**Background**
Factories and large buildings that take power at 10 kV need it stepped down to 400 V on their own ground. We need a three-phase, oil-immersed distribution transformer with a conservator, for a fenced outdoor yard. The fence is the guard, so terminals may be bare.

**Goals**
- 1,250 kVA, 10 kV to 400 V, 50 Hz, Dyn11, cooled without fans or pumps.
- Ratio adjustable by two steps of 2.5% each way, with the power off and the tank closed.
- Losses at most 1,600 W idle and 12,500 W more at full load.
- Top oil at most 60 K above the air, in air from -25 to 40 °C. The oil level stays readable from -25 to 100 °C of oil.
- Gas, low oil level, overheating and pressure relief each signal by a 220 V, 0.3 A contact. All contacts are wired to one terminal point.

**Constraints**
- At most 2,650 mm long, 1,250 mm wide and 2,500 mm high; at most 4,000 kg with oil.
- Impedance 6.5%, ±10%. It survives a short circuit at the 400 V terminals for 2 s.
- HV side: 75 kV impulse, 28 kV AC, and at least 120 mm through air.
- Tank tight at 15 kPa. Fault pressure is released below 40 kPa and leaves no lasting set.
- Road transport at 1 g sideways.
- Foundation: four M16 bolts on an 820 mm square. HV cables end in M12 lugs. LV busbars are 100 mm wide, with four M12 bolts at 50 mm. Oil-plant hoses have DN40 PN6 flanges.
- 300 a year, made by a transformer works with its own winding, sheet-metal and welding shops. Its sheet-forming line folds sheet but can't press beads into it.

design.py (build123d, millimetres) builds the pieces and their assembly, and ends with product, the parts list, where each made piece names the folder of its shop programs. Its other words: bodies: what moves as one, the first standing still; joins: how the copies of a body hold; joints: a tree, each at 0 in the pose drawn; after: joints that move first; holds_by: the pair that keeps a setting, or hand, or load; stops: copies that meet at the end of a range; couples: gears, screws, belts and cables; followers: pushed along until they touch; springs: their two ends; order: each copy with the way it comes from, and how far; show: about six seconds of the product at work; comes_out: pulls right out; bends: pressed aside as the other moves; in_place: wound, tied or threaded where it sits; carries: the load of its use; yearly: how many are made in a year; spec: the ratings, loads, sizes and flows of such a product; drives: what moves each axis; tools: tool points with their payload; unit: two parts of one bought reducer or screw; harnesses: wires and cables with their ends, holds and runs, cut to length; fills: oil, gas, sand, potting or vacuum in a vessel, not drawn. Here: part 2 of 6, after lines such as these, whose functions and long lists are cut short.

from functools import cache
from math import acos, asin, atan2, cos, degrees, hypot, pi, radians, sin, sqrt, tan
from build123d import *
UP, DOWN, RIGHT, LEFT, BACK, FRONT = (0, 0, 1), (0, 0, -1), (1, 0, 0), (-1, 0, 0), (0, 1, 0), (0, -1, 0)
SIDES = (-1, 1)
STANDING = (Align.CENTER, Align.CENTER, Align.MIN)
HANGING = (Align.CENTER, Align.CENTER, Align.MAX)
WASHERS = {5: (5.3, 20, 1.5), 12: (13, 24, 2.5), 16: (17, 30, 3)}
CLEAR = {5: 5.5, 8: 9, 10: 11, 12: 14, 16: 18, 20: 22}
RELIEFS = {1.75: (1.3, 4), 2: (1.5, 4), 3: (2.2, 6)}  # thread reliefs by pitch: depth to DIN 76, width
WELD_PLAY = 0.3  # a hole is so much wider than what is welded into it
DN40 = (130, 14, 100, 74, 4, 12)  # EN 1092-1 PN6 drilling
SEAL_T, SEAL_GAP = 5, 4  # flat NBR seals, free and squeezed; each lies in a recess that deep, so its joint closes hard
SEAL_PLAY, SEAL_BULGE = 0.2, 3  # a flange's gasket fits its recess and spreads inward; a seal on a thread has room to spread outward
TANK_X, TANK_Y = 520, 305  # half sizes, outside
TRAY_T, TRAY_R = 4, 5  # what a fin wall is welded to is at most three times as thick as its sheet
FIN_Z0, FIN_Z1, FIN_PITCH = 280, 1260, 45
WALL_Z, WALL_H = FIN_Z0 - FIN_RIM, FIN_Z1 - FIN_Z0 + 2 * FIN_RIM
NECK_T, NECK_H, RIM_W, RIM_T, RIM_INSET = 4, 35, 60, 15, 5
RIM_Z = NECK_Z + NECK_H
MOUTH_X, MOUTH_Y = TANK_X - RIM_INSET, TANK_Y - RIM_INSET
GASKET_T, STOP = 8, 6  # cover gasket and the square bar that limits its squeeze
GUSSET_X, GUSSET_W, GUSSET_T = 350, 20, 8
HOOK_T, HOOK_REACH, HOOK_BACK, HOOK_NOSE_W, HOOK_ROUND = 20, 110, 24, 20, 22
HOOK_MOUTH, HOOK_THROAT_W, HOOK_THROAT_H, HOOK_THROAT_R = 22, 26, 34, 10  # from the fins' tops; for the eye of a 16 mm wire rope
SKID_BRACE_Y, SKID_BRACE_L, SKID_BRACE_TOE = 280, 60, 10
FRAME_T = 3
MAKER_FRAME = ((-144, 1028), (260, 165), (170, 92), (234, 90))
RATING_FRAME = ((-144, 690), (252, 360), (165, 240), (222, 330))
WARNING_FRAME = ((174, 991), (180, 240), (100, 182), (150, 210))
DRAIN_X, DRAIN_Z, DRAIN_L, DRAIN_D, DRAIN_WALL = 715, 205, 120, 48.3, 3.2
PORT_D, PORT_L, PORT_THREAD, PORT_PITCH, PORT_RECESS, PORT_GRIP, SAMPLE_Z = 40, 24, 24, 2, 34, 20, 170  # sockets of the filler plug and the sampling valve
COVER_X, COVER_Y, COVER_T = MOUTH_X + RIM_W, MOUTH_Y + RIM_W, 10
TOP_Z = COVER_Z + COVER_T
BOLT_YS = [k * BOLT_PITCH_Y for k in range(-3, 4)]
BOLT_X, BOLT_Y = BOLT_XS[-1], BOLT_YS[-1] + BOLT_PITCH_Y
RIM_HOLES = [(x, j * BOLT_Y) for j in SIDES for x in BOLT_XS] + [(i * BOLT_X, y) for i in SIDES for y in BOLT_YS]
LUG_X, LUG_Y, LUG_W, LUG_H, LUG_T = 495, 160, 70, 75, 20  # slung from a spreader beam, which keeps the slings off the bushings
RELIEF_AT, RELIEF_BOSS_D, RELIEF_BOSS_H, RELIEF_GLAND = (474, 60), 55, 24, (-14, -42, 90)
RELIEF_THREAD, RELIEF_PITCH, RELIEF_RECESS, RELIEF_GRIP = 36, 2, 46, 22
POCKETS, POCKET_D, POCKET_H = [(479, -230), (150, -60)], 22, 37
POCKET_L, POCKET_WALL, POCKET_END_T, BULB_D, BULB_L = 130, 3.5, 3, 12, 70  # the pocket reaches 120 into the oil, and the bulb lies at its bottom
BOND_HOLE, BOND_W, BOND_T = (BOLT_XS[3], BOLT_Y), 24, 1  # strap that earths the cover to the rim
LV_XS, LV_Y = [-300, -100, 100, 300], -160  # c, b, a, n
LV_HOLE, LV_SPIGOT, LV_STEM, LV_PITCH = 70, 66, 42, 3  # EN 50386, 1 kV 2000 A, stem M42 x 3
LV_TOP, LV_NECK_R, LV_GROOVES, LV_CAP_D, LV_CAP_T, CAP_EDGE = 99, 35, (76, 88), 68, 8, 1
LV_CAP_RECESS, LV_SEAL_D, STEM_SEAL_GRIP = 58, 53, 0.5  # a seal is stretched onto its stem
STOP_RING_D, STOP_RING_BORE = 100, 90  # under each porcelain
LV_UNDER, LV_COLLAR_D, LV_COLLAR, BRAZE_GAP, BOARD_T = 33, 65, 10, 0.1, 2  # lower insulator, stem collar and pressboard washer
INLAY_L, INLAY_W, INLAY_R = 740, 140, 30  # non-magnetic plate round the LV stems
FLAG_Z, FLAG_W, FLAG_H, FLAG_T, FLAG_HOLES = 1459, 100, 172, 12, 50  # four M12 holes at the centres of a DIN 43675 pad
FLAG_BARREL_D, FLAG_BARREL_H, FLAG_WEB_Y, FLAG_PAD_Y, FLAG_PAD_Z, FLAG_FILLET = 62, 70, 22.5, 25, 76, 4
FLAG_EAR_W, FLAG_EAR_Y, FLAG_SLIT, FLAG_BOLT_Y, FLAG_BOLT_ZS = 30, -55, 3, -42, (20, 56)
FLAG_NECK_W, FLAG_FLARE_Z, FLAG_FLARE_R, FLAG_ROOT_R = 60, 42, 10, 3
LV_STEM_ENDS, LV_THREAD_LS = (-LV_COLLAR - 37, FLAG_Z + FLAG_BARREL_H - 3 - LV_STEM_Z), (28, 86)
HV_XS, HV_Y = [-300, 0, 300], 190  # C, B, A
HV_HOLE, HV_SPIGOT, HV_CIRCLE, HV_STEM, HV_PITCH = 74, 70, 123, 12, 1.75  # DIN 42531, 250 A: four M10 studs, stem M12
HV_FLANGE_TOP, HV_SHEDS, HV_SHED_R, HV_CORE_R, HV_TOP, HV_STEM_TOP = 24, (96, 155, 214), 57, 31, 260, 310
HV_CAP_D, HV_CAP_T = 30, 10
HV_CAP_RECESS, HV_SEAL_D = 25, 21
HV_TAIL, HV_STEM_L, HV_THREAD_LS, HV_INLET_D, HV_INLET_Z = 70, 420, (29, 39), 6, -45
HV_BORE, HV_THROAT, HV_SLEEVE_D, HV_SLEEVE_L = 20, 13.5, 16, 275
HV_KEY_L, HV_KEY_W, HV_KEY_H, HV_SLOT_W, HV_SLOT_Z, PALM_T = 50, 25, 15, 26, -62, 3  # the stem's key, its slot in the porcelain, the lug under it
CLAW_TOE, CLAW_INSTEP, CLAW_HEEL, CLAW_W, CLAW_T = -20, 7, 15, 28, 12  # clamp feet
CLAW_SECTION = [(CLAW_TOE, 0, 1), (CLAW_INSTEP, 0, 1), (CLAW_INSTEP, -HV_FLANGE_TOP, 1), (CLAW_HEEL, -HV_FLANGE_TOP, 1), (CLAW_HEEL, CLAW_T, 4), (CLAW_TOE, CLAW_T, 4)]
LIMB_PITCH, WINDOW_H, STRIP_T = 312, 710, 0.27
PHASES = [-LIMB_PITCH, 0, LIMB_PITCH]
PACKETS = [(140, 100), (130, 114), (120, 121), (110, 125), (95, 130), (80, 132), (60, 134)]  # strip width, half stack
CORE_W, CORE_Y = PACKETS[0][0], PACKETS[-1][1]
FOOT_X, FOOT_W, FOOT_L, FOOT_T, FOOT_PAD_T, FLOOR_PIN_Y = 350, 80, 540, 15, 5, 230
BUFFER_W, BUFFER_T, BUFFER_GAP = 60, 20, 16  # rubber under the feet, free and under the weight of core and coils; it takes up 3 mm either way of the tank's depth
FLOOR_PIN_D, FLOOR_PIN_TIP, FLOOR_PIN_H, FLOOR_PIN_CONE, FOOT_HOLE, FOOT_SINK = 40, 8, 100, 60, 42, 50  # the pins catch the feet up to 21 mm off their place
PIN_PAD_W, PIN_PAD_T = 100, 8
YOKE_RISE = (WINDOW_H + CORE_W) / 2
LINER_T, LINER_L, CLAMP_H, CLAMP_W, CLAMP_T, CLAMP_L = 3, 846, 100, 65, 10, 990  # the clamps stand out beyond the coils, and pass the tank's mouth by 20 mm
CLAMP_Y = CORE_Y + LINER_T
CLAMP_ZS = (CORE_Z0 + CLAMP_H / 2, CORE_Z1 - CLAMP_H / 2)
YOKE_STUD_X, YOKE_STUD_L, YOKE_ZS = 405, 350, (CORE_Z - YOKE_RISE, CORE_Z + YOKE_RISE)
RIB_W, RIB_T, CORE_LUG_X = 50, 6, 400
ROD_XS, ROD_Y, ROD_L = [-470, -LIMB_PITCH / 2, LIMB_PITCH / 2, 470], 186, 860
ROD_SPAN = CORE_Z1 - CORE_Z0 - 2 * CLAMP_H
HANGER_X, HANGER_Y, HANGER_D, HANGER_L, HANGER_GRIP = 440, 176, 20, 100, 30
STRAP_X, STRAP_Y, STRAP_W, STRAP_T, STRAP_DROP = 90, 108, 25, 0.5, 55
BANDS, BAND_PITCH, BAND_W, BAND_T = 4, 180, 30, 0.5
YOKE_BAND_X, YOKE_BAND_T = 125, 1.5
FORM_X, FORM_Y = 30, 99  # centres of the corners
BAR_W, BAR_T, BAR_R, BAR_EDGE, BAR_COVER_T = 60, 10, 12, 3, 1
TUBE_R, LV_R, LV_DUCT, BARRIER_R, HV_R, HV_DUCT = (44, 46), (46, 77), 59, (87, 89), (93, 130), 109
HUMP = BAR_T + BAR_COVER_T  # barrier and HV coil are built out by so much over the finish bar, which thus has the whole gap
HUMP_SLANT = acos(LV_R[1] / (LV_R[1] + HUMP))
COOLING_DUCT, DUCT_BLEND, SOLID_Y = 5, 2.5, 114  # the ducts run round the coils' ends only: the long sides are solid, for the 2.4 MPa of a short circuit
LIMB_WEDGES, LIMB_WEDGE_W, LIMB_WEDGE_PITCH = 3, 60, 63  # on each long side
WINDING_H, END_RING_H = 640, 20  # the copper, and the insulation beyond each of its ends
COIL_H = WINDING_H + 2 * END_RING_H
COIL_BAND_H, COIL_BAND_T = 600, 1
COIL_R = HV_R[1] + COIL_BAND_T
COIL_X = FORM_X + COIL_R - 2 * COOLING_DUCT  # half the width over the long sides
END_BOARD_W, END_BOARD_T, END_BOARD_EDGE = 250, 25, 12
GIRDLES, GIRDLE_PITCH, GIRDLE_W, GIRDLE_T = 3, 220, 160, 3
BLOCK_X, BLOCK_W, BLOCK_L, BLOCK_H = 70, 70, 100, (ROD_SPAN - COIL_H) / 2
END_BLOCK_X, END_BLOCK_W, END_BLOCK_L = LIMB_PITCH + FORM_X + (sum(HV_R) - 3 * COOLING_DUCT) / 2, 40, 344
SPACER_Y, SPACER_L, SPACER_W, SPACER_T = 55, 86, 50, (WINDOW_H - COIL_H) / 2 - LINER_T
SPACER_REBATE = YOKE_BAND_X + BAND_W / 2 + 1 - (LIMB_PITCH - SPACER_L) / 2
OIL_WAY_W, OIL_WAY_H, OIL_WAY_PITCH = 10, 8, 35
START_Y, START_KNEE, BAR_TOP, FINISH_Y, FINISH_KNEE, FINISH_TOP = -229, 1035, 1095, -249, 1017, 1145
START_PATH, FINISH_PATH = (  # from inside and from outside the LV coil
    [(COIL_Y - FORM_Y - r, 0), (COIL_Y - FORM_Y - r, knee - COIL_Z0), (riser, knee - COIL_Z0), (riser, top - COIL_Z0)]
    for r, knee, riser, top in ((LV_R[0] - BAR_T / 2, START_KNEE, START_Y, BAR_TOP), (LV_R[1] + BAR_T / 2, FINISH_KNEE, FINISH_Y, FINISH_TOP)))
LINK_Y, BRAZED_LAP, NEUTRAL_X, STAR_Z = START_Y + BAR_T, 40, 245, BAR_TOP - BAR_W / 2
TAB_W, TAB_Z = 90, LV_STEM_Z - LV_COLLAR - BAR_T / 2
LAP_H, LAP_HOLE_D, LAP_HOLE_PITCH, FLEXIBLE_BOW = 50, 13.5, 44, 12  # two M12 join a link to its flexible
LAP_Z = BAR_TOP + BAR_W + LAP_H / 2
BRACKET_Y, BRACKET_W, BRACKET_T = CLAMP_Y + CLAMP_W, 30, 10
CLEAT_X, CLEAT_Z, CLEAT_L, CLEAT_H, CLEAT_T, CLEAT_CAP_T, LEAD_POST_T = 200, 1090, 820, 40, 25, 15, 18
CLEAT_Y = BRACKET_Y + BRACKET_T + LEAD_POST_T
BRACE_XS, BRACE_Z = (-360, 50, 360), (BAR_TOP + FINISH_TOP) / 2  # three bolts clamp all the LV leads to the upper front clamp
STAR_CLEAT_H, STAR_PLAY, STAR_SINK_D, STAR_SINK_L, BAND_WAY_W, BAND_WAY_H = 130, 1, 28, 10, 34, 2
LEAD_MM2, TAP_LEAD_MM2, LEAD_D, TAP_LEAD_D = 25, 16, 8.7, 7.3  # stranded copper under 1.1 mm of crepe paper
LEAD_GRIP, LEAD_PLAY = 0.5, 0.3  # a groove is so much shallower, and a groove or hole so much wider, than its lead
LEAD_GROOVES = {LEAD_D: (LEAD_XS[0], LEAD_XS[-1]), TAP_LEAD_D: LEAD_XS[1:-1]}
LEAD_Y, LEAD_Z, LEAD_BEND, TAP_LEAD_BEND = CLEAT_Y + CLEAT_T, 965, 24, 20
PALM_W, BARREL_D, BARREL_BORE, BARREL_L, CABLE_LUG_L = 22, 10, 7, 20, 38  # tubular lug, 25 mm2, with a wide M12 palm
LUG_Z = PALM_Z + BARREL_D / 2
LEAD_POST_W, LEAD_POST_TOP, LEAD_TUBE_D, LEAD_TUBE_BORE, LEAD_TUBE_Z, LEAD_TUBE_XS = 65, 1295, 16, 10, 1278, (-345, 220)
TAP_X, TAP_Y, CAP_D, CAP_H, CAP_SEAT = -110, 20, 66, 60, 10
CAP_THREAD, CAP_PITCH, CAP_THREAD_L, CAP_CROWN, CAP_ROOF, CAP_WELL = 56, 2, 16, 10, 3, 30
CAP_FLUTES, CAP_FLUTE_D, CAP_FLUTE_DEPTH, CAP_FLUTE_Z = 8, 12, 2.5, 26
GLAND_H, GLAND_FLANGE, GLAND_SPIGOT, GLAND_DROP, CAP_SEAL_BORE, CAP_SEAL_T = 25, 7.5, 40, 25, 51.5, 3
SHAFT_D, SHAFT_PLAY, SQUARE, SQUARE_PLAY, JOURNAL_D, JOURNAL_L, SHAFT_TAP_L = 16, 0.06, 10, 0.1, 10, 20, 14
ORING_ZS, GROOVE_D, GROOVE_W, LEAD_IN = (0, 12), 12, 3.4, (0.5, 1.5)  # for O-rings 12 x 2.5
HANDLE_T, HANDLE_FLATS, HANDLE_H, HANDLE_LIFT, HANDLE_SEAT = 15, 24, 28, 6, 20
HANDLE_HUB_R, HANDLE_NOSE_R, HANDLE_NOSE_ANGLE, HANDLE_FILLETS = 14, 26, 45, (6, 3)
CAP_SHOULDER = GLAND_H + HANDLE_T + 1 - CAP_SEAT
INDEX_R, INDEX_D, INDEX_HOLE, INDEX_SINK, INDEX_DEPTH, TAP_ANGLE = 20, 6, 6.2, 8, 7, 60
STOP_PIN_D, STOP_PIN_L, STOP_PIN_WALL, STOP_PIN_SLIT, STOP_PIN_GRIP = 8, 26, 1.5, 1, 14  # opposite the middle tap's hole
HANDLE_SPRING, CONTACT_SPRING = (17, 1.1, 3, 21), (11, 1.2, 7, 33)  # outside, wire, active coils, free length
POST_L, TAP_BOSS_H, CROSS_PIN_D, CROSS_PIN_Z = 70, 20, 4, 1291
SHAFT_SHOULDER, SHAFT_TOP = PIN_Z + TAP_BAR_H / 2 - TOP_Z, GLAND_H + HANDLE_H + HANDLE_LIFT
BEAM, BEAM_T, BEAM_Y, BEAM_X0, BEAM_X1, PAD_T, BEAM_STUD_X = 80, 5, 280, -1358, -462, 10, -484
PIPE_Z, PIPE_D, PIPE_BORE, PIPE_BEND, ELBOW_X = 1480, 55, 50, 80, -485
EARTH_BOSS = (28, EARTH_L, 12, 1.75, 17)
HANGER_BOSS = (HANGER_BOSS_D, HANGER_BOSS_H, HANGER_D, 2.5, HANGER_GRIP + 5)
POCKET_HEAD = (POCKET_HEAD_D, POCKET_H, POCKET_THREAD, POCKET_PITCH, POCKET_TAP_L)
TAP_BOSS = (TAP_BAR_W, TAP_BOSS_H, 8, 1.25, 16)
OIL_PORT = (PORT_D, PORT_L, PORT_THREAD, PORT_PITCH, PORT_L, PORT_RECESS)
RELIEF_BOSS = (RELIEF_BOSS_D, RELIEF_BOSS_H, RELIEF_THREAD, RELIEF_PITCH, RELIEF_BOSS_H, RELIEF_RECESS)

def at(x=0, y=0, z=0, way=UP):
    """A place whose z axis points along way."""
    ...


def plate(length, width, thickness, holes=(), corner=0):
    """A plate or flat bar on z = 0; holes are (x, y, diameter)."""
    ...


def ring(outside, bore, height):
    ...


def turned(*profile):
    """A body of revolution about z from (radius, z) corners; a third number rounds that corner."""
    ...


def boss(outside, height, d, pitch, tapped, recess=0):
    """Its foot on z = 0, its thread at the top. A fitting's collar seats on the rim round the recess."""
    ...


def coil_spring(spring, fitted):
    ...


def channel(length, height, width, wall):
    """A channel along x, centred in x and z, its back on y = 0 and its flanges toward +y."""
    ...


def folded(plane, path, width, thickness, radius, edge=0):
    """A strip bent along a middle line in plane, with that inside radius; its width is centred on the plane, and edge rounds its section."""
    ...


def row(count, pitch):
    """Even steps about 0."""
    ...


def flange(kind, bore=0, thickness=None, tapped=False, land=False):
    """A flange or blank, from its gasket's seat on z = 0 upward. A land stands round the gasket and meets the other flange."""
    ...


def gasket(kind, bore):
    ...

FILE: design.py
def make_skid_brace():
    """From the corner between the floor and a skid's back; its snipe clears the seam there."""
    side, toe = -SKID_BRACE_L, -SKID_BRACE_TOE
    with BuildPart() as p:
        with BuildSketch(Plane.XZ):
            Polygon((toe, 0), (side, 0), (side, toe), (toe, side), (0, side), (0, toe), align=None)
        extrude(amount=GUSSET_T / 2, both=True)
    return p.part


def make_lashing_hook():
    """Welded under the rim, on z = 0, and up its edge; it points toward +y. A sling's eye passes between its nose and the fins."""
    root, edge, nose, roof = WALL_Z + WALL_H - RIM_Z, COVER_Y - TANK_Y, FIN_Z1 + HOOK_MOUTH - RIM_Z, FIN_Z1 + HOOK_THROAT_H - RIM_Z
    outer = HOOK_REACH - HOOK_NOSE_W
    inner = outer - HOOK_THROAT_W
    with BuildPart() as p:
        with BuildSketch(Plane.YZ) as s:
            Polygon((0, 0), (0, root), (edge, root), (inner, nose), (inner, roof), (outer, roof), (outer, nose), (HOOK_REACH, nose), (HOOK_REACH, HOOK_BACK),
                    (inner, HOOK_BACK), (edge, RIM_T), (edge, 0), align=None)
            for y, z, radius in ((HOOK_REACH, HOOK_BACK, HOOK_ROUND), (inner, roof, HOOK_THROAT_R), (outer, roof, HOOK_THROAT_R)):
                fillet(s.vertices().sort_by_distance((y, z, 0))[0], radius)
        extrude(amount=HOOK_T / 2, both=True)
    return p.part


def plate_frame(frame):
    _, outside, window, holes = frame
    with BuildPart() as p:
        with BuildSketch():
            RectangleRounded(*outside, 2)
            RectangleRounded(*window, 2, mode=Mode.SUBTRACT)
            with GridLocations(*holes, 2, 2):
                Circle(2, mode=Mode.SUBTRACT)
        extrude(amount=FRAME_T)
    return p.part


def make_maker_plate_frame():
    return plate_frame(MAKER_FRAME)


def make_rating_plate_frame():
    return plate_frame(RATING_FRAME)


def make_warning_plate_frame():
    return plate_frame(WARNING_FRAME)


def make_earth_boss():
    return boss(*EARTH_BOSS)


def make_oil_port():
    return boss(*OIL_PORT)


def make_port_seal():
    return ring(PORT_RECESS - SEAL_BULGE, PORT_THREAD, SEAL_T)


def make_pin_pad():  # it spreads a floor pin's side load, and reaches over the skid's web
    return plate(PIN_PAD_W, PIN_PAD_W, PIN_PAD_T, corner=15)


def make_floor_pin():
    return turned((0, 0), (FLOOR_PIN_D / 2, 0), (FLOOR_PIN_D / 2, FLOOR_PIN_H - FLOOR_PIN_CONE), (FLOOR_PIN_TIP / 2, FLOOR_PIN_H), (0, FLOOR_PIN_H))


def make_drain_pipe():
    return ring(DRAIN_D, DRAIN_D - 2 * DRAIN_WALL, DRAIN_X - DRAIN_L / 2 - SEAL_GAP - TANK_X + TRAY_T)


def make_drain_flange():
    return flange(DN40, DRAIN_D + WELD_PLAY, land=True)


def make_drain_blank():
    return flange(DN40, land=True)


def make_drain_gasket():
    return gasket(DN40, 50)


def make_cover_gasket():
    bulge = STOP + 8
    with BuildPart() as p:
        with BuildSketch():
            RectangleRounded(2 * (COVER_X - bulge), 2 * (COVER_Y - bulge), 10)
            RectangleRounded(2 * MOUTH_X, 2 * MOUTH_Y, 5, mode=Mode.SUBTRACT)
            with Locations(RIM_HOLES):
                Circle(CLEAR[12] / 2, mode=Mode.SUBTRACT)
        extrude(amount=GASKET_T)
    return p.part


# ---------------------------------------------------------------- Cover and bushings


def make_cover():
    holes = [(x, y, CLEAR[12]) for x, y in RIM_HOLES] + [(x, HV_Y, HV_HOLE) for x in HV_XS] + [(*RELIEF_AT, 30)]
    holes += [(x, y, POCKET_D + WELD_PLAY) for x, y in POCKETS] + [(ELBOW_X, 0, PIPE_D + WELD_PLAY), (TAP_X, TAP_Y, GLAND_SPIGOT + WELD_PLAY)]
    with BuildPart() as p:
        add(plate(2 * COVER_X, 2 * COVER_Y, COVER_T, holes, corner=2))
        with BuildSketch():
            with Locations((0, LV_Y)):
                RectangleRounded(INLAY_L + WELD_PLAY, INLAY_W + WELD_PLAY, INLAY_R + WELD_PLAY / 2)
        extrude(amount=COVER_T, mode=Mode.SUBTRACT)
    return p.part


def make_cover_inlay():
    return plate(INLAY_L, INLAY_W, COVER_T, [(x, 0, LV_HOLE) for x in LV_XS], corner=INLAY_R)


def make_cover_bond():
    """From its bolt on the cover's top face, round the edge and back under the rim."""
    tip, back, top, bottom = -BOND_W / 2, COVER_Y - BOLT_Y + 2.5 * BOND_T, BOND_T / 2, RIM_Z - TOP_Z - BOND_T / 2
    with BuildPart() as p:
        add(folded(Plane.YZ, [(tip, top), (back, top), (back, bottom), (tip, bottom)], BOND_W, BOND_T, BOND_T))
        Hole(WASHERS[12][0] / 2)
    return p.part


def make_lifting_lug():
    with BuildPart() as p:
        with BuildSketch(Plane.YZ) as s:
            Rectangle(LUG_W, LUG_H, align=(Align.CENTER, Align.MIN))
            fillet(s.vertices().group_by(Axis.Y)[-1], 20)
            with Locations((0, LUG_H - LUG_W / 2)):
                Circle(15, mode=Mode.SUBTRACT)
        extrude(amount=LUG_T / 2, both=True)
    return p.part


def make_beam_pad():
    length = COVER_X + BEAM_X1
    return plate(length, 2 * (BEAM_Y - BOLT_YS[-1]), PAD_T, [(COVER_X - BOLT_X - length / 2, 0, CLEAR[12])], corner=3)


def make_hanger_boss():
    outside, height, d, pitch, tapped = HANGER_BOSS
    core, floor = (d - pitch) / 2, height - tapped - 2 * pitch
    return turned((0, 0), (outside / 2, 0), (outside / 2, height), (d / 2, height), (d / 2, height - tapped), (core, height - tapped), (core, floor), (0, floor - 0.6 * core))


def make_tap_boss():
    return boss(*TAP_BOSS)


def make_relief_boss():
    return boss(*RELIEF_BOSS)


def make_relief_seal():
    return ring(RELIEF_RECESS - SEAL_BULGE, RELIEF_THREAD, SEAL_T)


def make_pocket_head():  # tapped M16 x 1.5
    return boss(*POCKET_HEAD)


def make_thermometer_pocket():
    return ring(POCKET_D, POCKET_D - 2 * POCKET_WALL, POCKET_L)


def make_pocket_end():
    with BuildPart() as p:
        Cylinder((POCKET_D - POCKET_WALL) / 2, POCKET_END_T, align=STANDING)
    return p.part


def make_lv_insulator(stock=0):
    """From the cover's top face on z = 0. It is fired with stock on its two seats, which are then ground."""
    bore, spigot, neck, seat, top = LV_STEM / 2 + 1, LV_SPIGOT / 2, LV_NECK_R, SEAL_GAP - stock, LV_TOP + stock
    foot = [(bore, -20), (spigot, -20, 2), (spigot, seat), (50, seat, 2), (50, 22, 5), (neck, 30, 5)]
    shed = [(neck, 50, 4), (49, 50, 3), (49, 58, 3), (neck, 66, 5)]
    grooves = [corner for z in LV_GROOVES for corner in ((neck, z - 4, 3), (neck - 2.5, z, 3), (neck, z + 4, 3))]
    return turned(*foot, *shed, *grooves, (neck, top, 2), (bore, top))


def make_lv_lower_insulator(stock=0):  # ground at both ends
    bore, recess, end = LV_STEM / 2 + 0.75, LV_SPIGOT / 2 + 1, -LV_UNDER - stock
    return turned((bore, end), (40, end, 3), (50, -16, 4), (50, stock, 2), (recess, stock), (recess, -12, 1), (bore, -12))


def threaded_end(d, pitch, length):
    """(radius, distance from the tip) over a chamfer, a thread and its relief."""
    r, (depth, width) = d / 2, RELIEFS[pitch]
    return [(r - depth, 0), (r, depth), (r, length), (r - depth, length), (r - depth, length + width), (r, length + width)]


def bushing_stem(d, pitch, ends, lengths):
    """Threaded at both ends, and plain where the seal grips it."""
    lower, upper = ([(0, end)] + [(r, end - k * back) for r, back in threaded_end(d, pitch, length)] for k, end, length in zip(SIDES, ends, lengths))
    return turned(*lower, *upper[::-1])


def stem_cap(outside, stem, thickness, recess):
    """A cup that shuts the stem's seal in and seats on the porcelain; with its nut slackened, the bushing bleeds."""
    bore = stem / 2 + 0.25
    return turned((bore, SEAL_GAP), (recess / 2, SEAL_GAP), (recess / 2, 0), (outside / 2, 0), (outside / 2, thickness, CAP_EDGE), (bore, thickness))


def make_stop_ring():  # the porcelain stands on it, round its gasket
    return ring(STOP_RING_D, STOP_RING_BORE, SEAL_GAP)


def make_lv_stem():
    """From the top of its collar on z = 0; M42 x 3 at both ends."""
    return bushing_stem(LV_STEM, LV_PITCH, LV_STEM_ENDS, LV_THREAD_LS)


def make_lv_collar():
    return ring(LV_COLLAR_D, LV_STEM + BRAZE_GAP, LV_COLLAR)


def make_lv_gasket():
    return ring(STOP_RING_BORE - SEAL_PLAY, 75, SEAL_T)


def make_lv_board_washer():
    return ring(98, LV_SPIGOT + 0.8, BOARD_T)


def make_lv_stem_seal():
    return ring(LV_SEAL_D, LV_STEM - STEM_SEAL_GRIP, SEAL_T)


def make_lv_cap():
    return stem_cap(LV_CAP_D, LV_STEM, LV_CAP_T, LV_CAP_RECESS)


def flag_casting(stock=0, draft=0):
    """A flag before it is bored and slit. Its pattern has stock on foot, back and top, and draft from x = 0."""
    r, neck, half = FLAG_BARREL_D / 2, FLAG_NECK_W / 2, FLAG_W / 2
    rear, top, wide = FLAG_PAD_Y + FLAG_T + stock, FLAG_H + stock, r + FLAG_PAD_Z - FLAG_FLARE_Z
    flare = turned((0, 0), (r, 0), (r, FLAG_FLARE_Z, FLAG_FLARE_R), (wide, FLAG_PAD_Z), (wide, top + 1), (0, top + 1))
    edge = [(neck, 0), (neck, FLAG_PAD_Z), (half, FLAG_PAD_Z), (half, top + stock)]
    with BuildPart() as p:
        with BuildSketch(Plane.XZ) as s:  # the pad, on a neck that flares out of the barrel
            Polygon(*edge, *[(-x, z) for x, z in edge[::-1]], align=None)
            fillet(s.vertices(), FLAG_FILLET)
        extrude(amount=-half)
        add(flare, mode=Mode.INTERSECT)
        with BuildSketch() as s:  # the barrel and its ears
            Circle(r)
            Rectangle(FLAG_EAR_W, -FLAG_EAR_Y, align=(Align.CENTER, Align.MAX))
            fillet(s.vertices().filter_by_position(Axis.Y, FLAG_EAR_Y, -1), FLAG_FILLET)
        extrude(amount=FLAG_PAD_Z, both=True)
        with BuildSketch(Plane.YZ) as s:  # the side view
            Polygon((FLAG_EAR_Y, -stock), (rear, -stock), (rear, top), (FLAG_WEB_Y, top), (FLAG_WEB_Y, FLAG_BARREL_H), (FLAG_EAR_Y, FLAG_BARREL_H), align=None)
            fillet(s.vertices().sort_by_distance((FLAG_WEB_Y, FLAG_BARREL_H, 0))[0], FLAG_ROOT_R)
        extrude(amount=half + 1, both=True, taper=draft, mode=Mode.INTERSECT)
    return p.part


def make_flag():
    with BuildPart() as p:
        add(flag_casting())
        with Locations(at(z=FLAG_H - 20 - FLAG_HOLES / 2, way=BACK)), GridLocations(FLAG_HOLES, FLAG_HOLES, 2, 2):
            Hole(CLEAR[12] / 2)
        with Locations((0, FLAG_PAD_Y, FLAG_PAD_Z)):  # the milled contact face
            Box(FLAG_W, FLAG_T, FLAG_H, align=(Align.CENTER, Align.MAX, Align.MIN), mode=Mode.SUBTRACT)
        Hole(LV_STEM / 2)  # M42 x 3
        Box(FLAG_SLIT, FLAG_BARREL_D, FLAG_BARREL_H, align=(Align.CENTER, Align.MAX, Align.MIN), mode=Mode.SUBTRACT)  # the slit that the bolts draw shut
        with Locations([at(0, FLAG_BOLT_Y, z, RIGHT) for z in FLAG_BOLT_ZS]):
            Hole(CLEAR[10] / 2)
    return p.part


def hv_porcelain(stock=0):
    """From the cover's top face on z = 0. It is fired with stock on its two seats, which are then ground."""
    bore, throat, step, tail, neck = HV_BORE / 2, HV_THROAT / 2, HV_SLOT_Z + HV_SLEEVE_L + 10, HV_SPIGOT / 2, 20
    seat, top = SEAL_GAP - stock, HV_TOP + stock
    profile = [(bore, -HV_TAIL), (tail, -HV_TAIL, 6), (tail, seat), (52, seat, 2), (52, HV_FLANGE_TOP, 2), (HV_CORE_R, HV_FLANGE_TOP, 6)]
    for z, above in zip(HV_SHEDS, (HV_CORE_R, HV_CORE_R, neck)):
        profile += [(HV_CORE_R, z - 6, 4), (HV_SHED_R, z - 6, 2), (HV_SHED_R, z, 3), (above, z + 9, 5)]
    with BuildPart() as p:
        add(turned(*profile, (neck, HV_TOP - 18, 2), (27, HV_TOP - 16, 2), (22, top, 4), (throat, top), (throat, step), (bore, step, 1)))
        with Locations((0, 0, HV_SLOT_Z)):  # the slot for the stem's key
            Box(HV_SPIGOT, HV_SLOT_W, HV_TAIL, align=HANGING, mode=Mode.SUBTRACT)
    return p.part


def make_hv_insulator():
    with BuildPart() as p:
        add(hv_porcelain())
        with Locations(at(z=HV_INLET_Z, way=FRONT)):  # oil rises into the bore through this hole
            Cylinder(HV_INLET_D / 2, HV_SPIGOT, align=STANDING, mode=Mode.SUBTRACT)
    return p.part


def make_hv_stem():  # M12 at both ends
    return bushing_stem(HV_STEM, HV_PITCH, (-HV_STEM_L, 0), HV_THREAD_LS)


def make_hv_stem_key():
    """Brazed on the stem, it lies in the porcelain's slot: it takes the stem's pull, and the torque of the terminal nut."""
    return plate(HV_KEY_L, HV_KEY_W, HV_KEY_H, [(0, 0, HV_STEM + BRAZE_GAP)])


def make_hv_stem_sleeve():  # paper round the stem where it passes the earthed cover
    return ring(HV_SLEEVE_D, HV_STEM + 0.1, HV_SLEEVE_L)


def make_hv_gasket():
    return ring(STOP_RING_BORE - SEAL_PLAY, 77, SEAL_T)


def make_hv_stem_seal():
    return ring(HV_SEAL_D, HV_STEM - STEM_SEAL_GRIP, SEAL_T)


def make_hv_cap():
    return stem_cap(HV_CAP_D, HV_STEM, HV_CAP_T, HV_CAP_RECESS)


def make_hv_board_washer():
    return plate(HV_KEY_L, HV_KEY_W, BOARD_T, [(0, 0, HV_STEM + 0.5)], corner=2)


def make_clamp_foot():  # its toe, toward -x, presses the porcelain flange down
    with BuildPart() as p:
        with BuildSketch(Plane.XZ) as s:
            Polygon(*[c[:2] for c in CLAW_SECTION], align=None)
            for x, z, radius in CLAW_SECTION:
                fillet(s.vertices().sort_by_distance((x, z, 0))[0], radius)
        extrude(amount=CLAW_W / 2, both=True)
        Hole(CLEAR[10] / 2)
    return p.part


def make_cable_lug():  # M12 palm, its flat back on z = 0 and its barrel toward +y
    r, root = PALM_W / 2, CABLE_LUG_L - BARREL_L + 2
    with BuildPart() as p:
        with BuildSketch():
            with Locations((0, -12)):
                RectangleRounded(PALM_W, root + 12, r - 4, align=(Align.CENTER, Align.MIN))
        extrude(amount=PALM_T)
        with Locations(at(0, CABLE_LUG_L, BARREL_D / 2, BACK)):
            Cylinder(BARREL_D / 2 - 0.1, BARREL_L, align=HANGING)
            Hole(BARREL_BORE / 2, BARREL_L - 3)
        Hole(6.5)
    return p.part


# ---------------------------------------------------------------- Core and clamps


def stepped(outline):
    """A stack of mitred strips; outline gives a strip's corners from half its width."""
    with BuildPart() as p:
        for width, half_stack in PACKETS:
            with BuildSketch(Plane.XZ):
                Polygon(*outline(width / 2), align=None)
            extrude(amount=half_stack, both=True)
    return p.part


def make_yoke():  # the step-lap of the joints is drawn as a plain mitre
    x = LIMB_PITCH
    with BuildPart() as p:
        add(stepped(lambda h: [(-x - h, -h), (x + h, -h), (x - h, h), (h, h), (0, 0), (-h, h), (h - x, h)]))
        with Locations((STRAP_X, -STRAP_Y, -CORE_W / 2)):  # in the upper yoke, the strips part here for the earth strap
            Box(STRAP_W + 1, STRAP_T, STRAP_DROP + 1, align=STANDING, mode=Mode.SUBTRACT)
    return p.part


def make_outer_limb():
    z = YOKE_RISE
    return stepped(lambda h: [(h, -z - h), (h, z + h), (-h, z - h), (-h, h - z)])


def make_centre_limb():
    z = YOKE_RISE
    return stepped(lambda h: [(0, -z), (h, h - z), (h, z - h), (0, z), (-h, z - h), (-h, h - z)])


def band(plane, corners, thickness):
    """Glass tape, wound tight over those corners and cured."""
    with BuildSketch() as inside:
        Polygon(*corners, align=None)
    with BuildPart() as p:
        with BuildSketch(plane):
            offset(inside.sketch, thickness, kind=Kind.INTERSECTION, mode=Mode.ADD)
            add(inside.sketch, mode=Mode.SUBTRACT)
        extrude(amount=BAND_W / 2, both=True)
    return p.part


def make_limb_band():
    quarter = [(width / 2, half_stack) for width, half_stack in PACKETS]
    return band(Plane.XY, [(i * x, j * y) for i, j in ((1, 1), (-1, 1), (-1, -1), (1, -1)) for x, y in quarter[::i * j]], BAND_T)


def make_yoke_band():
    """It passes through a window and draws two clamps onto the yoke between their studs. From the yoke's outer face."""
    half = [(CLAMP_Y + CLAMP_W, 0), (CLAMP_Y + CLAMP_W, CLAMP_H), (CORE_Y, CORE_W + LINER_T)]
    return band(Plane.YZ, half + [(-y, z) for y, z in half[::-1]], YOKE_BAND_T)


def make_limb_wedge():
    """Driven in between the bands and the core tube."""
    return plate(COIL_H, LIMB_WEDGE_W, FORM_X + TUBE_R[0] - CORE_W / 2 - BAND_T)


def make_yoke_shield():
    """It lines a yoke across one window, facing the coils' ends."""
    return plate(LIMB_PITCH - CORE_W - 4, 2 * CORE_Y, LINER_T, corner=3)


def yoke_clamp(holes, way):
    """A clamp channel; holes (x, diameter) are in its outer flange, which lies toward way."""
    with BuildPart() as p:
        add(channel(CLAMP_L, CLAMP_H, CLAMP_W, CLAMP_T))
        with Locations([(x, ROD_Y - CLAMP_Y) for x in ROD_XS]):
            Hole(CLEAR[12] / 2)
        with Locations([at(i * YOKE_STUD_X, 0, way[2] * (CLAMP_H - CORE_W) / 2, BACK) for i in SIDES]):
            Hole(CLEAR[16] / 2)
        for x, d in holes:
            with Locations(at(x, HANGER_Y - CLAMP_Y, 0, way)):
                Cylinder(d / 2, CLAMP_H, align=STANDING, mode=Mode.SUBTRACT)
    return p.part


def make_lower_clamp():
    return yoke_clamp([(i * FOOT_X, CLEAR[12]) for i in SIDES], DOWN)


def make_upper_front_clamp():
    return yoke_clamp([(i * HANGER_X, CLEAR[HANGER_D]) for i in SIDES], UP)


def make_upper_rear_clamp():
    return yoke_clamp([(i * HANGER_X, CLEAR[HANGER_D]) for i in SIDES] + [(STRAP_X, CLEAR[8])], UP)


def make_clamp_rib():
    """It backs a clamp's flange over a pressure block."""
    return plate(RIB_T, CLAMP_H - 2 * CLAMP_T - 1, RIB_W)


def make_clamp_liner():
    return plate(LINER_L, PACKETS[-2][0], LINER_T, [(i * YOKE_STUD_X, 0, 16.5) for i in SIDES])

def make_core_foot():
    with BuildPart() as p:
        add(plate(FOOT_W, FOOT_L, FOOT_T, [(0, j * HANGER_Y, 12) for j in SIDES]))  # M12
        with Locations([at(y=j * FLOOR_PIN_Y, way=DOWN) for j in SIDES]):  # the countersink leads the pin in
            CounterSinkHole(FOOT_HOLE / 2, FOOT_SINK / 2, counter_sink_angle=90)
    return p.part


def make_foot_pad():
    return plate(FOOT_W, 2 * (CLAMP_Y + CLAMP_W), FOOT_PAD_T, [(0, j * HANGER_Y, CLEAR[12]) for j in SIDES])


def make_foot_buffer():
    return plate(BUFFER_W, BUFFER_W, BUFFER_T, corner=5)


def oil_ways(length):
    return row(length // OIL_WAY_PITCH, OIL_WAY_PITCH)


def coil_block(length, width):
    """It stands on a clamp's flange; the oil reaches the coil's ducts through the grooves across its top."""
    with BuildPart() as p:
        Box(length, width, BLOCK_H, align=STANDING)
        with Locations([(x, 0, BLOCK_H) for x in oil_ways(length)]):
            Box(OIL_WAY_W, width, OIL_WAY_H, align=HANGING, mode=Mode.SUBTRACT)
    return p.part


def make_pressure_block():
    return coil_block(BLOCK_W, BLOCK_L)


def make_end_block():
    """It bridges two clamps beyond the yoke, and carries the outer side of an outer HV coil."""
    return coil_block(END_BLOCK_L, END_BLOCK_W)


def make_window_spacer():
    """It lies on a yoke's shield and carries two HV coils; the yoke's band passes under its rebate."""
    with BuildPart() as p:
        Box(SPACER_L, SPACER_W, SPACER_T, align=STANDING)
        with Locations(((SPACER_REBATE - SPACER_L) / 2, 0)):
            Box(SPACER_REBATE, SPACER_W, YOKE_BAND_T, align=STANDING, mode=Mode.SUBTRACT)
    return p.part


def make_rod_sleeve():
    return ring(18, 12.5, ROD_SPAN)


def make_earth_strap():
    """From its bolt on the clamp, over the liner and down between the yoke's strips, which the clamps press onto it."""
    y = STRAP_Y - HANGER_Y
    with BuildPart() as p:
        add(folded(Plane.YZ, [(12, STRAP_T / 2), (y, STRAP_T / 2), (y, -STRAP_DROP)], STRAP_W, STRAP_T, 1))
        Hole(CLEAR[8] / 2)
    return p.part


# ---------------------------------------------------------------- Coils and leads


def layer(r):
    """The outline of a layer with that corner radius. Its long sides lie further in by the ducts under it; outside the LV coil it has the hump."""
    inset, crest = COOLING_DUCT * sum(r > duct for duct in (LV_DUCT, HV_DUCT)), r - LV_R[1]
    with BuildSketch() as s:
        RectangleRounded(2 * (FORM_X + r), 2 * (FORM_Y + r), r)
        if inset:
            Rectangle(2 * (FORM_X + r - inset), 2 * (FORM_Y + r), mode=Mode.INTERSECT)
            columns = s.vertices().group_by(Axis.X)
            fillet(columns[0] + columns[-1], r - DUCT_BLEND * inset)
        if crest > 0:
            half = [(FORM_X + crest * tan(HUMP_SLANT / 2), -FORM_Y - r - HUMP), (FORM_X + r * sin(HUMP_SLANT), -FORM_Y - r * cos(HUMP_SLANT))]
            Polygon(*half, *[(-x, y) for x, y in half[::-1]], align=None)
            fillet(s.vertices().group_by(Axis.Y)[0], crest)
    return s.sketch


def wrap(radii, height):
    """What is wound between two layers."""
    inside, outside = (layer(r) for r in radii)
    with BuildPart() as p:
        extrude(outside, amount=height, dir=UP)
        extrude(inside, amount=height, dir=UP, mode=Mode.SUBTRACT)
    return p.part


def winding(radii, duct):  # the conductor and the paper between its turns or layers are drawn as one body
    with BuildPart() as ducts:
        add(wrap((duct, duct + COOLING_DUCT), WINDING_H))
        Box(LIMB_PITCH, 2 * SOLID_Y, WINDING_H, align=STANDING, mode=Mode.SUBTRACT)
    with BuildPart() as p:
        add(wrap(radii, WINDING_H))
        add(ducts.part, mode=Mode.SUBTRACT)
    return p.part


def make_core_tube():
    with BuildPart() as p:
        with BuildSketch():
            for r, mode in ((TUBE_R[1], Mode.ADD), (TUBE_R[0], Mode.SUBTRACT)):
                RectangleRounded(2 * (FORM_X + r), 2 * (FORM_Y + r) - BAR_T, r, mode=mode)
        extrude(amount=COIL_H)
    return p.part


def make_lv_coil():
    return winding(LV_R, LV_DUCT)


def make_inner_edge_strip():
    """Wound in beside the foil, between the turns of paper: it covers the foil's edge and takes the clamping."""
    return wrap((LV_R[0], LV_DUCT), END_RING_H)


def make_outer_edge_strip():
    return wrap((LV_DUCT + COOLING_DUCT, LV_R[1]), END_RING_H)


def make_barrier():
    return wrap(BARRIER_R, COIL_H)


def make_hv_coil():
    return winding(HV_R, HV_DUCT)


def make_coil_band():
    """Glass tape that holds the HV coil's last layer against the forces of a short circuit."""
    return wrap((HV_R[1], COIL_R), COIL_BAND_H)


def make_end_board():
    """Its back, on x = 0, lies on the outer side of an outer coil. As a beam it takes that side's 300 kN in a short circuit to the girdles at its edges."""
    with BuildPart() as p:
        with BuildSketch() as s:
            Rectangle(END_BOARD_T, END_BOARD_W, align=(Align.MIN, Align.CENTER))
            fillet(s.vertices().group_by(Axis.X)[-1], END_BOARD_EDGE)
        extrude(amount=COIL_BAND_H)
    return p.part


def make_coil_girdle():
    """Glass tape, wound tight round the three coils and both end boards and cured. It runs straight from a coil's shoulder to a board's edge."""
    coil, face = layer(COIL_R), COIL_X + END_BOARD_T
    shoulder = max(coil.edges().filter_by(GeomType.CIRCLE), key=lambda arc: arc.arc_center.X + arc.arc_center.Y)
    centre, r = shoulder.arc_center, shoulder.radius
    reach, rise = face - END_BOARD_EDGE - centre.X, END_BOARD_W / 2 - END_BOARD_EDGE - centre.Y
    slant = acos((r - END_BOARD_EDGE) / hypot(reach, rise)) + atan2(rise, reach)
    half = [(face, END_BOARD_W / 2 - END_BOARD_EDGE * (1 - tan(slant / 2))), (centre.X + r * cos(slant), centre.Y + r * sin(slant))]
    with BuildSketch() as inside:
        with Locations((LIMB_PITCH, 0)):
            add(coil)
            Polygon(*[(x, -y) for x, y in half[::-1]], *half, align=None)
        fillet(inside.vertices().group_by(Axis.X)[-1], END_BOARD_EDGE)
        mirror(about=Plane.YZ)
        with Locations((0, -HUMP / 2)):
            Rectangle(2 * LIMB_PITCH, 2 * (FORM_Y + COIL_R) + HUMP)
    with BuildPart() as p:
        with BuildSketch():
            offset(inside.sketch, GIRDLE_T, mode=Mode.ADD)
            add(inside.sketch, mode=Mode.SUBTRACT)
        extrude(amount=GIRDLE_W / 2, both=True)
    return p.part


def make_inner_end_ring():
    return wrap((HV_R[0], HV_DUCT), END_RING_H)


def make_outer_end_ring():
    return wrap((HV_DUCT + COOLING_DUCT, HV_R[1]), END_RING_H)


def stick(thickness):
    """A bevelled duct strip, its wide face on x = 0."""
    with BuildPart() as p:
        with BuildSketch():
            Polygon((0, -6), (thickness - 2, -6), (thickness, -2), (thickness, 2), (thickness - 2, 6), (0, 6), align=None)
        extrude(amount=COIL_H)
    return p.part


def make_cooling_stick():
    return stick(COOLING_DUCT)


def make_main_gap_stick():
    return stick(BARRIER_R[0] - LV_R[1])


def make_barrier_stick():
    return stick(HV_R[0] - BARRIER_R[1])


def make_phase_board():
    """Two of them pack the gap between neighbouring coils, which so brace each other."""
    return plate(COIL_H, 2 * CORE_Y, LIMB_PITCH / 2 - COIL_X)


def lead_bar(path):
    """Round-edged bar, welded along the foil's end; it turns out under the clamp and rises in front of it. From the coil's foot on z = 0."""
    return folded(Plane.YZ, path, BAR_W, BAR_T, BAR_R, BAR_EDGE)


def make_start_bar():
    return lead_bar(START_PATH)


def make_finish_bar():
    return lead_bar(FINISH_PATH)


def make_bar_cover():
    """A pressboard channel over the finish bar where it faces the HV coil; from the LV coil's face on y = 0."""
    x, y = (BAR_W + BAR_COVER_T) / 2, -BAR_T - BAR_COVER_T / 2
    return folded(Plane.XY, [(-x, 0), (-x, y), (x, y), (x, 0)], COIL_H, BAR_COVER_T, BAR_EDGE)


def make_star_bar():
    return plate(2 * LIMB_PITCH + BAR_W, BAR_W, BAR_T)


def link(reach):
    """A flat link, from the middle of its bolted head: down, sideways by reach through the cleats, and down to a brazed lap."""
    with BuildPart() as p:
        with BuildSketch() as s:
            Rectangle(TAB_W, LAP_H)
            with Locations((reach / 2, -(LAP_H + BAR_W) / 2)):
                Rectangle(abs(reach) + BAR_W, BAR_W)
            with Locations((reach, BAR_TOP - LAP_Z - BRAZED_LAP / 2)):
                Rectangle(BAR_W, BRAZED_LAP)
            fillet(s.vertices(), 4)
            with GridLocations(LAP_HOLE_PITCH, 0, 2, 1):
                Circle(LAP_HOLE_D / 2, mode=Mode.SUBTRACT)
        extrude(amount=BAR_T / 2, both=True)
    return p.part


def straight_link(reach):
    """From the middle of its bolted head, whose left end comes straight down, by reach to the side, to a brazed lap."""
    left = reach - BAR_W / 2
    with BuildPart() as p:
        with BuildSketch() as s:
            with Locations((left, LAP_H / 2)):
                Rectangle(TAB_W / 2 - left, LAP_H, align=(Align.MIN, Align.MAX))
                Rectangle(BAR_W, LAP_H + BAR_W + BRAZED_LAP, align=(Align.MIN, Align.MAX))
            fillet(s.vertices(), 4)
            with GridLocations(LAP_HOLE_PITCH, 0, 2, 1):
                Circle(LAP_HOLE_D / 2, mode=Mode.SUBTRACT)
        extrude(amount=BAR_T / 2, both=True)
    return p.part


def make_left_link():
    return straight_link(PHASES[0] - LV_XS[0])


def make_middle_link():
    return link(PHASES[1] - LV_XS[1])


def make_right_link():
    return link(PHASES[2] - LV_XS[2])


def make_neutral_link():
    return straight_link(NEUTRAL_X - LV_XS[3])


def flexible(palm_y):
    """Copper foils, press-welded solid at both palms. From its palm on a bushing's stem, in a slack bow down to its link."""
    y, head = palm_y - LV_Y, LAP_Z + LAP_H / 2 - TAB_Z
    path = [(TAB_W / 2, 0), (y - FLEXIBLE_BOW, 0), (y - FLEXIBLE_BOW, head / 2), (y, head + BAR_T / 2), (y, head - LAP_H)]
    with BuildPart() as p:
        add(folded(Plane.YZ, path, TAB_W, BAR_T, BAR_R))
        Hole(LV_STEM / 2 + 0.5)
        with Locations(at(0, y, LAP_Z - TAB_Z, BACK)), GridLocations(LAP_HOLE_PITCH, 0, 2, 1):
            Hole(LAP_HOLE_D / 2)
    return p.part


def make_phase_flexible():
    return flexible(LINK_Y - BAR_T)


def make_neutral_flexible():
    return flexible(FINISH_Y - BAR_T)


def bracket(height, bolt_z):
    """Tapped M10."""
    return plate(BRACKET_W, height, BRACKET_T, [(0, bolt_z - CLAMP_ZS[1], 10)])


def make_cleat_bracket():
    """Welded across the tips of the upper rear clamp's flanges."""
    return bracket(CLAMP_H, CLEAT_Z)


def make_link_bracket():
    """Welded between the upper front clamp's flanges, flush with their tips."""
    return bracket(CLAMP_H - 2 * CLAMP_T - WELD_PLAY, BRACE_Z)


def make_lead_cleat():
    """Its grooves are shallower than the leads, so the cap grips them."""
    with BuildPart() as p:
        add(plate(CLEAT_L, CLEAT_H, CLEAT_T, [(i * CLEAT_X, 0, CLEAR[10]) for i in SIDES]))
        for d, grooves in LEAD_GROOVES.items():
            with Locations([(x + u, 0, CLEAT_T) for x in PHASES for u in grooves]):
                Box(d + LEAD_PLAY, CLEAT_H, d - LEAD_GRIP, align=HANGING, mode=Mode.SUBTRACT)
    return p.part


def make_cleat_cap():
    return plate(CLEAT_L, CLEAT_H, CLEAT_CAP_T, [(i * CLEAT_X, 0, CLEAR[10]) for i in SIDES])


def make_lead_post():
    """From its bolt, on the cleat's back. Its step sits on the cleat; its head carries a short delta lead and the long one's tube."""
    with BuildPart() as p:
        with BuildSketch(Plane.YZ):
            with Locations((-LEAD_POST_T, -CLEAT_H / 2)):
                Rectangle(LEAD_POST_W, LEAD_POST_TOP - CLEAT_Z + CLEAT_H / 2, align=Align.MIN)
            Rectangle(LEAD_POST_W, CLEAT_H, align=(Align.MIN, Align.CENTER), mode=Mode.SUBTRACT)
            for z, d in ((LUG_Z, LEAD_D + LEAD_PLAY), (LEAD_TUBE_Z, LEAD_TUBE_D)):
                with Locations((LEAD_Y - CLEAT_Y, z - CLEAT_Z)):
                    Circle(d / 2, mode=Mode.SUBTRACT)
        extrude(amount=BRACKET_W / 2, both=True)
        with Locations(at(way=BACK)):
            Hole(CLEAR[10] / 2)
    return p.part


def make_lead_tube():
    return ring(LEAD_TUBE_D - 0.1, LEAD_TUBE_BORE, LEAD_TUBE_XS[1] - LEAD_TUBE_XS[0])


def make_link_board():
    """It lies between the clamp and the phase links; the yoke's bands pass through the grooves in its back."""
    with BuildPart() as p:
        add(plate(CLEAT_L, CLAMP_H, -LINK_Y - BAR_T / 2 - BRACKET_Y, [(x, BRACE_Z - CLAMP_ZS[1], CLEAR[10]) for x in BRACE_XS]))
        with GridLocations(2 * YOKE_BAND_X, 0, 2, 1):
            Box(BAND_WAY_W, CLAMP_H, BAND_WAY_H, align=STANDING, mode=Mode.SUBTRACT)
    return p.part


def make_link_cleat():
    """It lies between the phase links and the finish bars."""
    return plate(CLEAT_L, FINISH_TOP - BAR_TOP, LINK_Y - FINISH_Y - BAR_T, [(x, 0, CLEAR[10]) for x in BRACE_XS])


def make_star_cleat():
    """From its bolts. It grips the finish bars and the neutral link against the forces of a short circuit, and the star bar stands in its groove."""
    with BuildPart() as p:
        with Locations((0, FINISH_TOP - BRACE_Z)):
            Box(CLEAT_L, STAR_CLEAT_H, CLEAT_T, align=(Align.CENTER, Align.MAX, Align.MIN))
        with Locations((0, STAR_Z + STAR_PLAY / 2 - BRACE_Z)):
            Box(CLEAT_L, BAR_W + STAR_PLAY, BAR_T, align=STANDING, mode=Mode.SUBTRACT)
        with Locations([(x, 0, CLEAT_T) for x in BRACE_XS]):
            CounterBoreHole(CLEAR[10] / 2, STAR_SINK_D / 2, STAR_SINK_L)
    return p.part


# ---------------------------------------------------------------- Tap changer


def make_tap_gland():
    """From the cover's top face on z = 0; M56 x 2 for the cap."""
    bore, spigot, (flare, lead) = SHAFT_D / 2, GLAND_SPIGOT / 2, LEAD_IN
    thread = threaded_end(CAP_THREAD, CAP_PITCH, GLAND_H - GLAND_FLANGE - RELIEFS[CAP_PITCH][1])[:-1]
    with BuildPart() as p:
        add(turned((bore, -GLAND_DROP), (spigot - 1, -GLAND_DROP), (spigot, 1 - GLAND_DROP), (spigot, 0), (CAP_D / 2, 0), (CAP_D / 2, GLAND_FLANGE),
                   *[(r, GLAND_H - back) for r, back in thread[::-1]], (bore + flare, GLAND_H), (bore, GLAND_H - lead)))
        with Locations((0, 0, GLAND_H)), PolarLocations(INDEX_R, 5, -2 * TAP_ANGLE, 5 * TAP_ANGLE):  # one hole for each tap
            CounterSinkHole(INDEX_HOLE / 2, INDEX_SINK / 2, INDEX_DEPTH, 90)
        with Locations((-INDEX_R, 0, GLAND_H)):  # for the stop pin
            Hole(STOP_PIN_D / 2, STOP_PIN_GRIP)
    return p.part


def make_cap_seal():
    """It is stretched over the gland's thread into the relief."""
    return ring(CAP_D - 1, CAP_SEAL_BORE, CAP_SEAL_T)


def make_tap_cap():
    """Its inner shoulder lands on a handle that stands between two taps, so it shuts only with the index pin home."""
    r, thread, core, well, roof = CAP_D / 2, CAP_THREAD / 2, (CAP_THREAD - CAP_PITCH) / 2, CAP_WELL / 2, CAP_H - CAP_ROOF
    clear, relief = thread + 0.5, CAP_THREAD_L + RELIEFS[CAP_PITCH][1]
    with BuildPart() as p:
        add(turned((thread, 0.5), (clear, 0), (r, 0), (r, CAP_H, CAP_CROWN), (0, CAP_H), (0, roof), (well, roof), (well, CAP_SHOULDER), (core, CAP_SHOULDER),
                   (core, relief), (clear, relief), (clear, CAP_THREAD_L), (thread, CAP_THREAD_L)))
        with Locations((0, 0, CAP_FLUTE_Z)), PolarLocations(r + CAP_FLUTE_D / 2 - CAP_FLUTE_DEPTH, CAP_FLUTES):  # finger grips
            Cylinder(CAP_FLUTE_D / 2, CAP_H, align=STANDING, mode=Mode.SUBTRACT)
    return p.part


def make_tap_shaft():
    """From the cover's top face on z = 0; its foot runs in the contact bar."""
    r, journal, foot, (taper, lead) = (SHAFT_D - SHAFT_PLAY) / 2, (JOURNAL_D - SHAFT_PLAY) / 2, SHAFT_SHOULDER - JOURNAL_L, LEAD_IN
    grooves = [(radius, z + k * GROOVE_W / 2) for z in ORING_ZS for radius, k in ((r, -1), (GROOVE_D / 2, -1), (GROOVE_D / 2, 1), (r, 1))]
    with BuildPart() as p:
        add(turned((0, foot), (journal - 1, foot), (journal, foot + 1), (journal, SHAFT_SHOULDER), (r, SHAFT_SHOULDER), *grooves,
                   (r, GLAND_H - lead), (r - taper, GLAND_H), (0, GLAND_H)))
        with Locations((0, 0, SHAFT_TOP)):
            Box(SQUARE - SQUARE_PLAY, SQUARE - SQUARE_PLAY, SHAFT_TOP - GLAND_H, align=HANGING)
            Hole(2.5, SHAFT_TAP_L)  # M5
        with Locations(at(z=CROSS_PIN_Z - TOP_Z, way=BACK)):
            Hole(CROSS_PIN_D / 2)
    return p.part


def make_tap_handle():
    """Lifted until the index pin is free, and turned with a spanner on its hexagon. The flanks of its nose meet the stop pin, so the gears take no end torque."""
    nose = radians(HANDLE_NOSE_ANGLE)
    flank = HANDLE_NOSE_R * tan(nose)
    with BuildPart() as p:
        with BuildSketch() as s:
            Polygon((0, 0), (HANDLE_NOSE_R, -flank), (2 * HANDLE_NOSE_R, 0), (HANDLE_NOSE_R, flank), align=None)
            Circle(HANDLE_NOSE_R, mode=Mode.INTERSECT)
            Circle(HANDLE_HUB_R)
            for r, radius in zip((HANDLE_HUB_R, HANDLE_NOSE_R), HANDLE_FILLETS):
                fillet([s.vertices().sort_by_distance((r * cos(nose), j * r * sin(nose), 0))[0] for j in SIDES], radius)
            with Locations((INDEX_R, 0)):
                Circle(INDEX_D / 2, mode=Mode.SUBTRACT)
        extrude(amount=HANDLE_T)
        with BuildSketch():
            RegularPolygon(HANDLE_FLATS / sqrt(3), 6)
        extrude(amount=HANDLE_H)
        Box(SQUARE, SQUARE, HANDLE_H, align=STANDING, mode=Mode.SUBTRACT)
        with Locations((0, 0, HANDLE_H)):
            Hole(HANDLE_SPRING[0] / 2 + 0.5, HANDLE_H - HANDLE_SEAT)
    return p.part


def make_handle_spring():  # it keeps the index pin in its hole
    return coil_spring(HANDLE_SPRING, HANDLE_H + HANDLE_LIFT - HANDLE_SEAT)
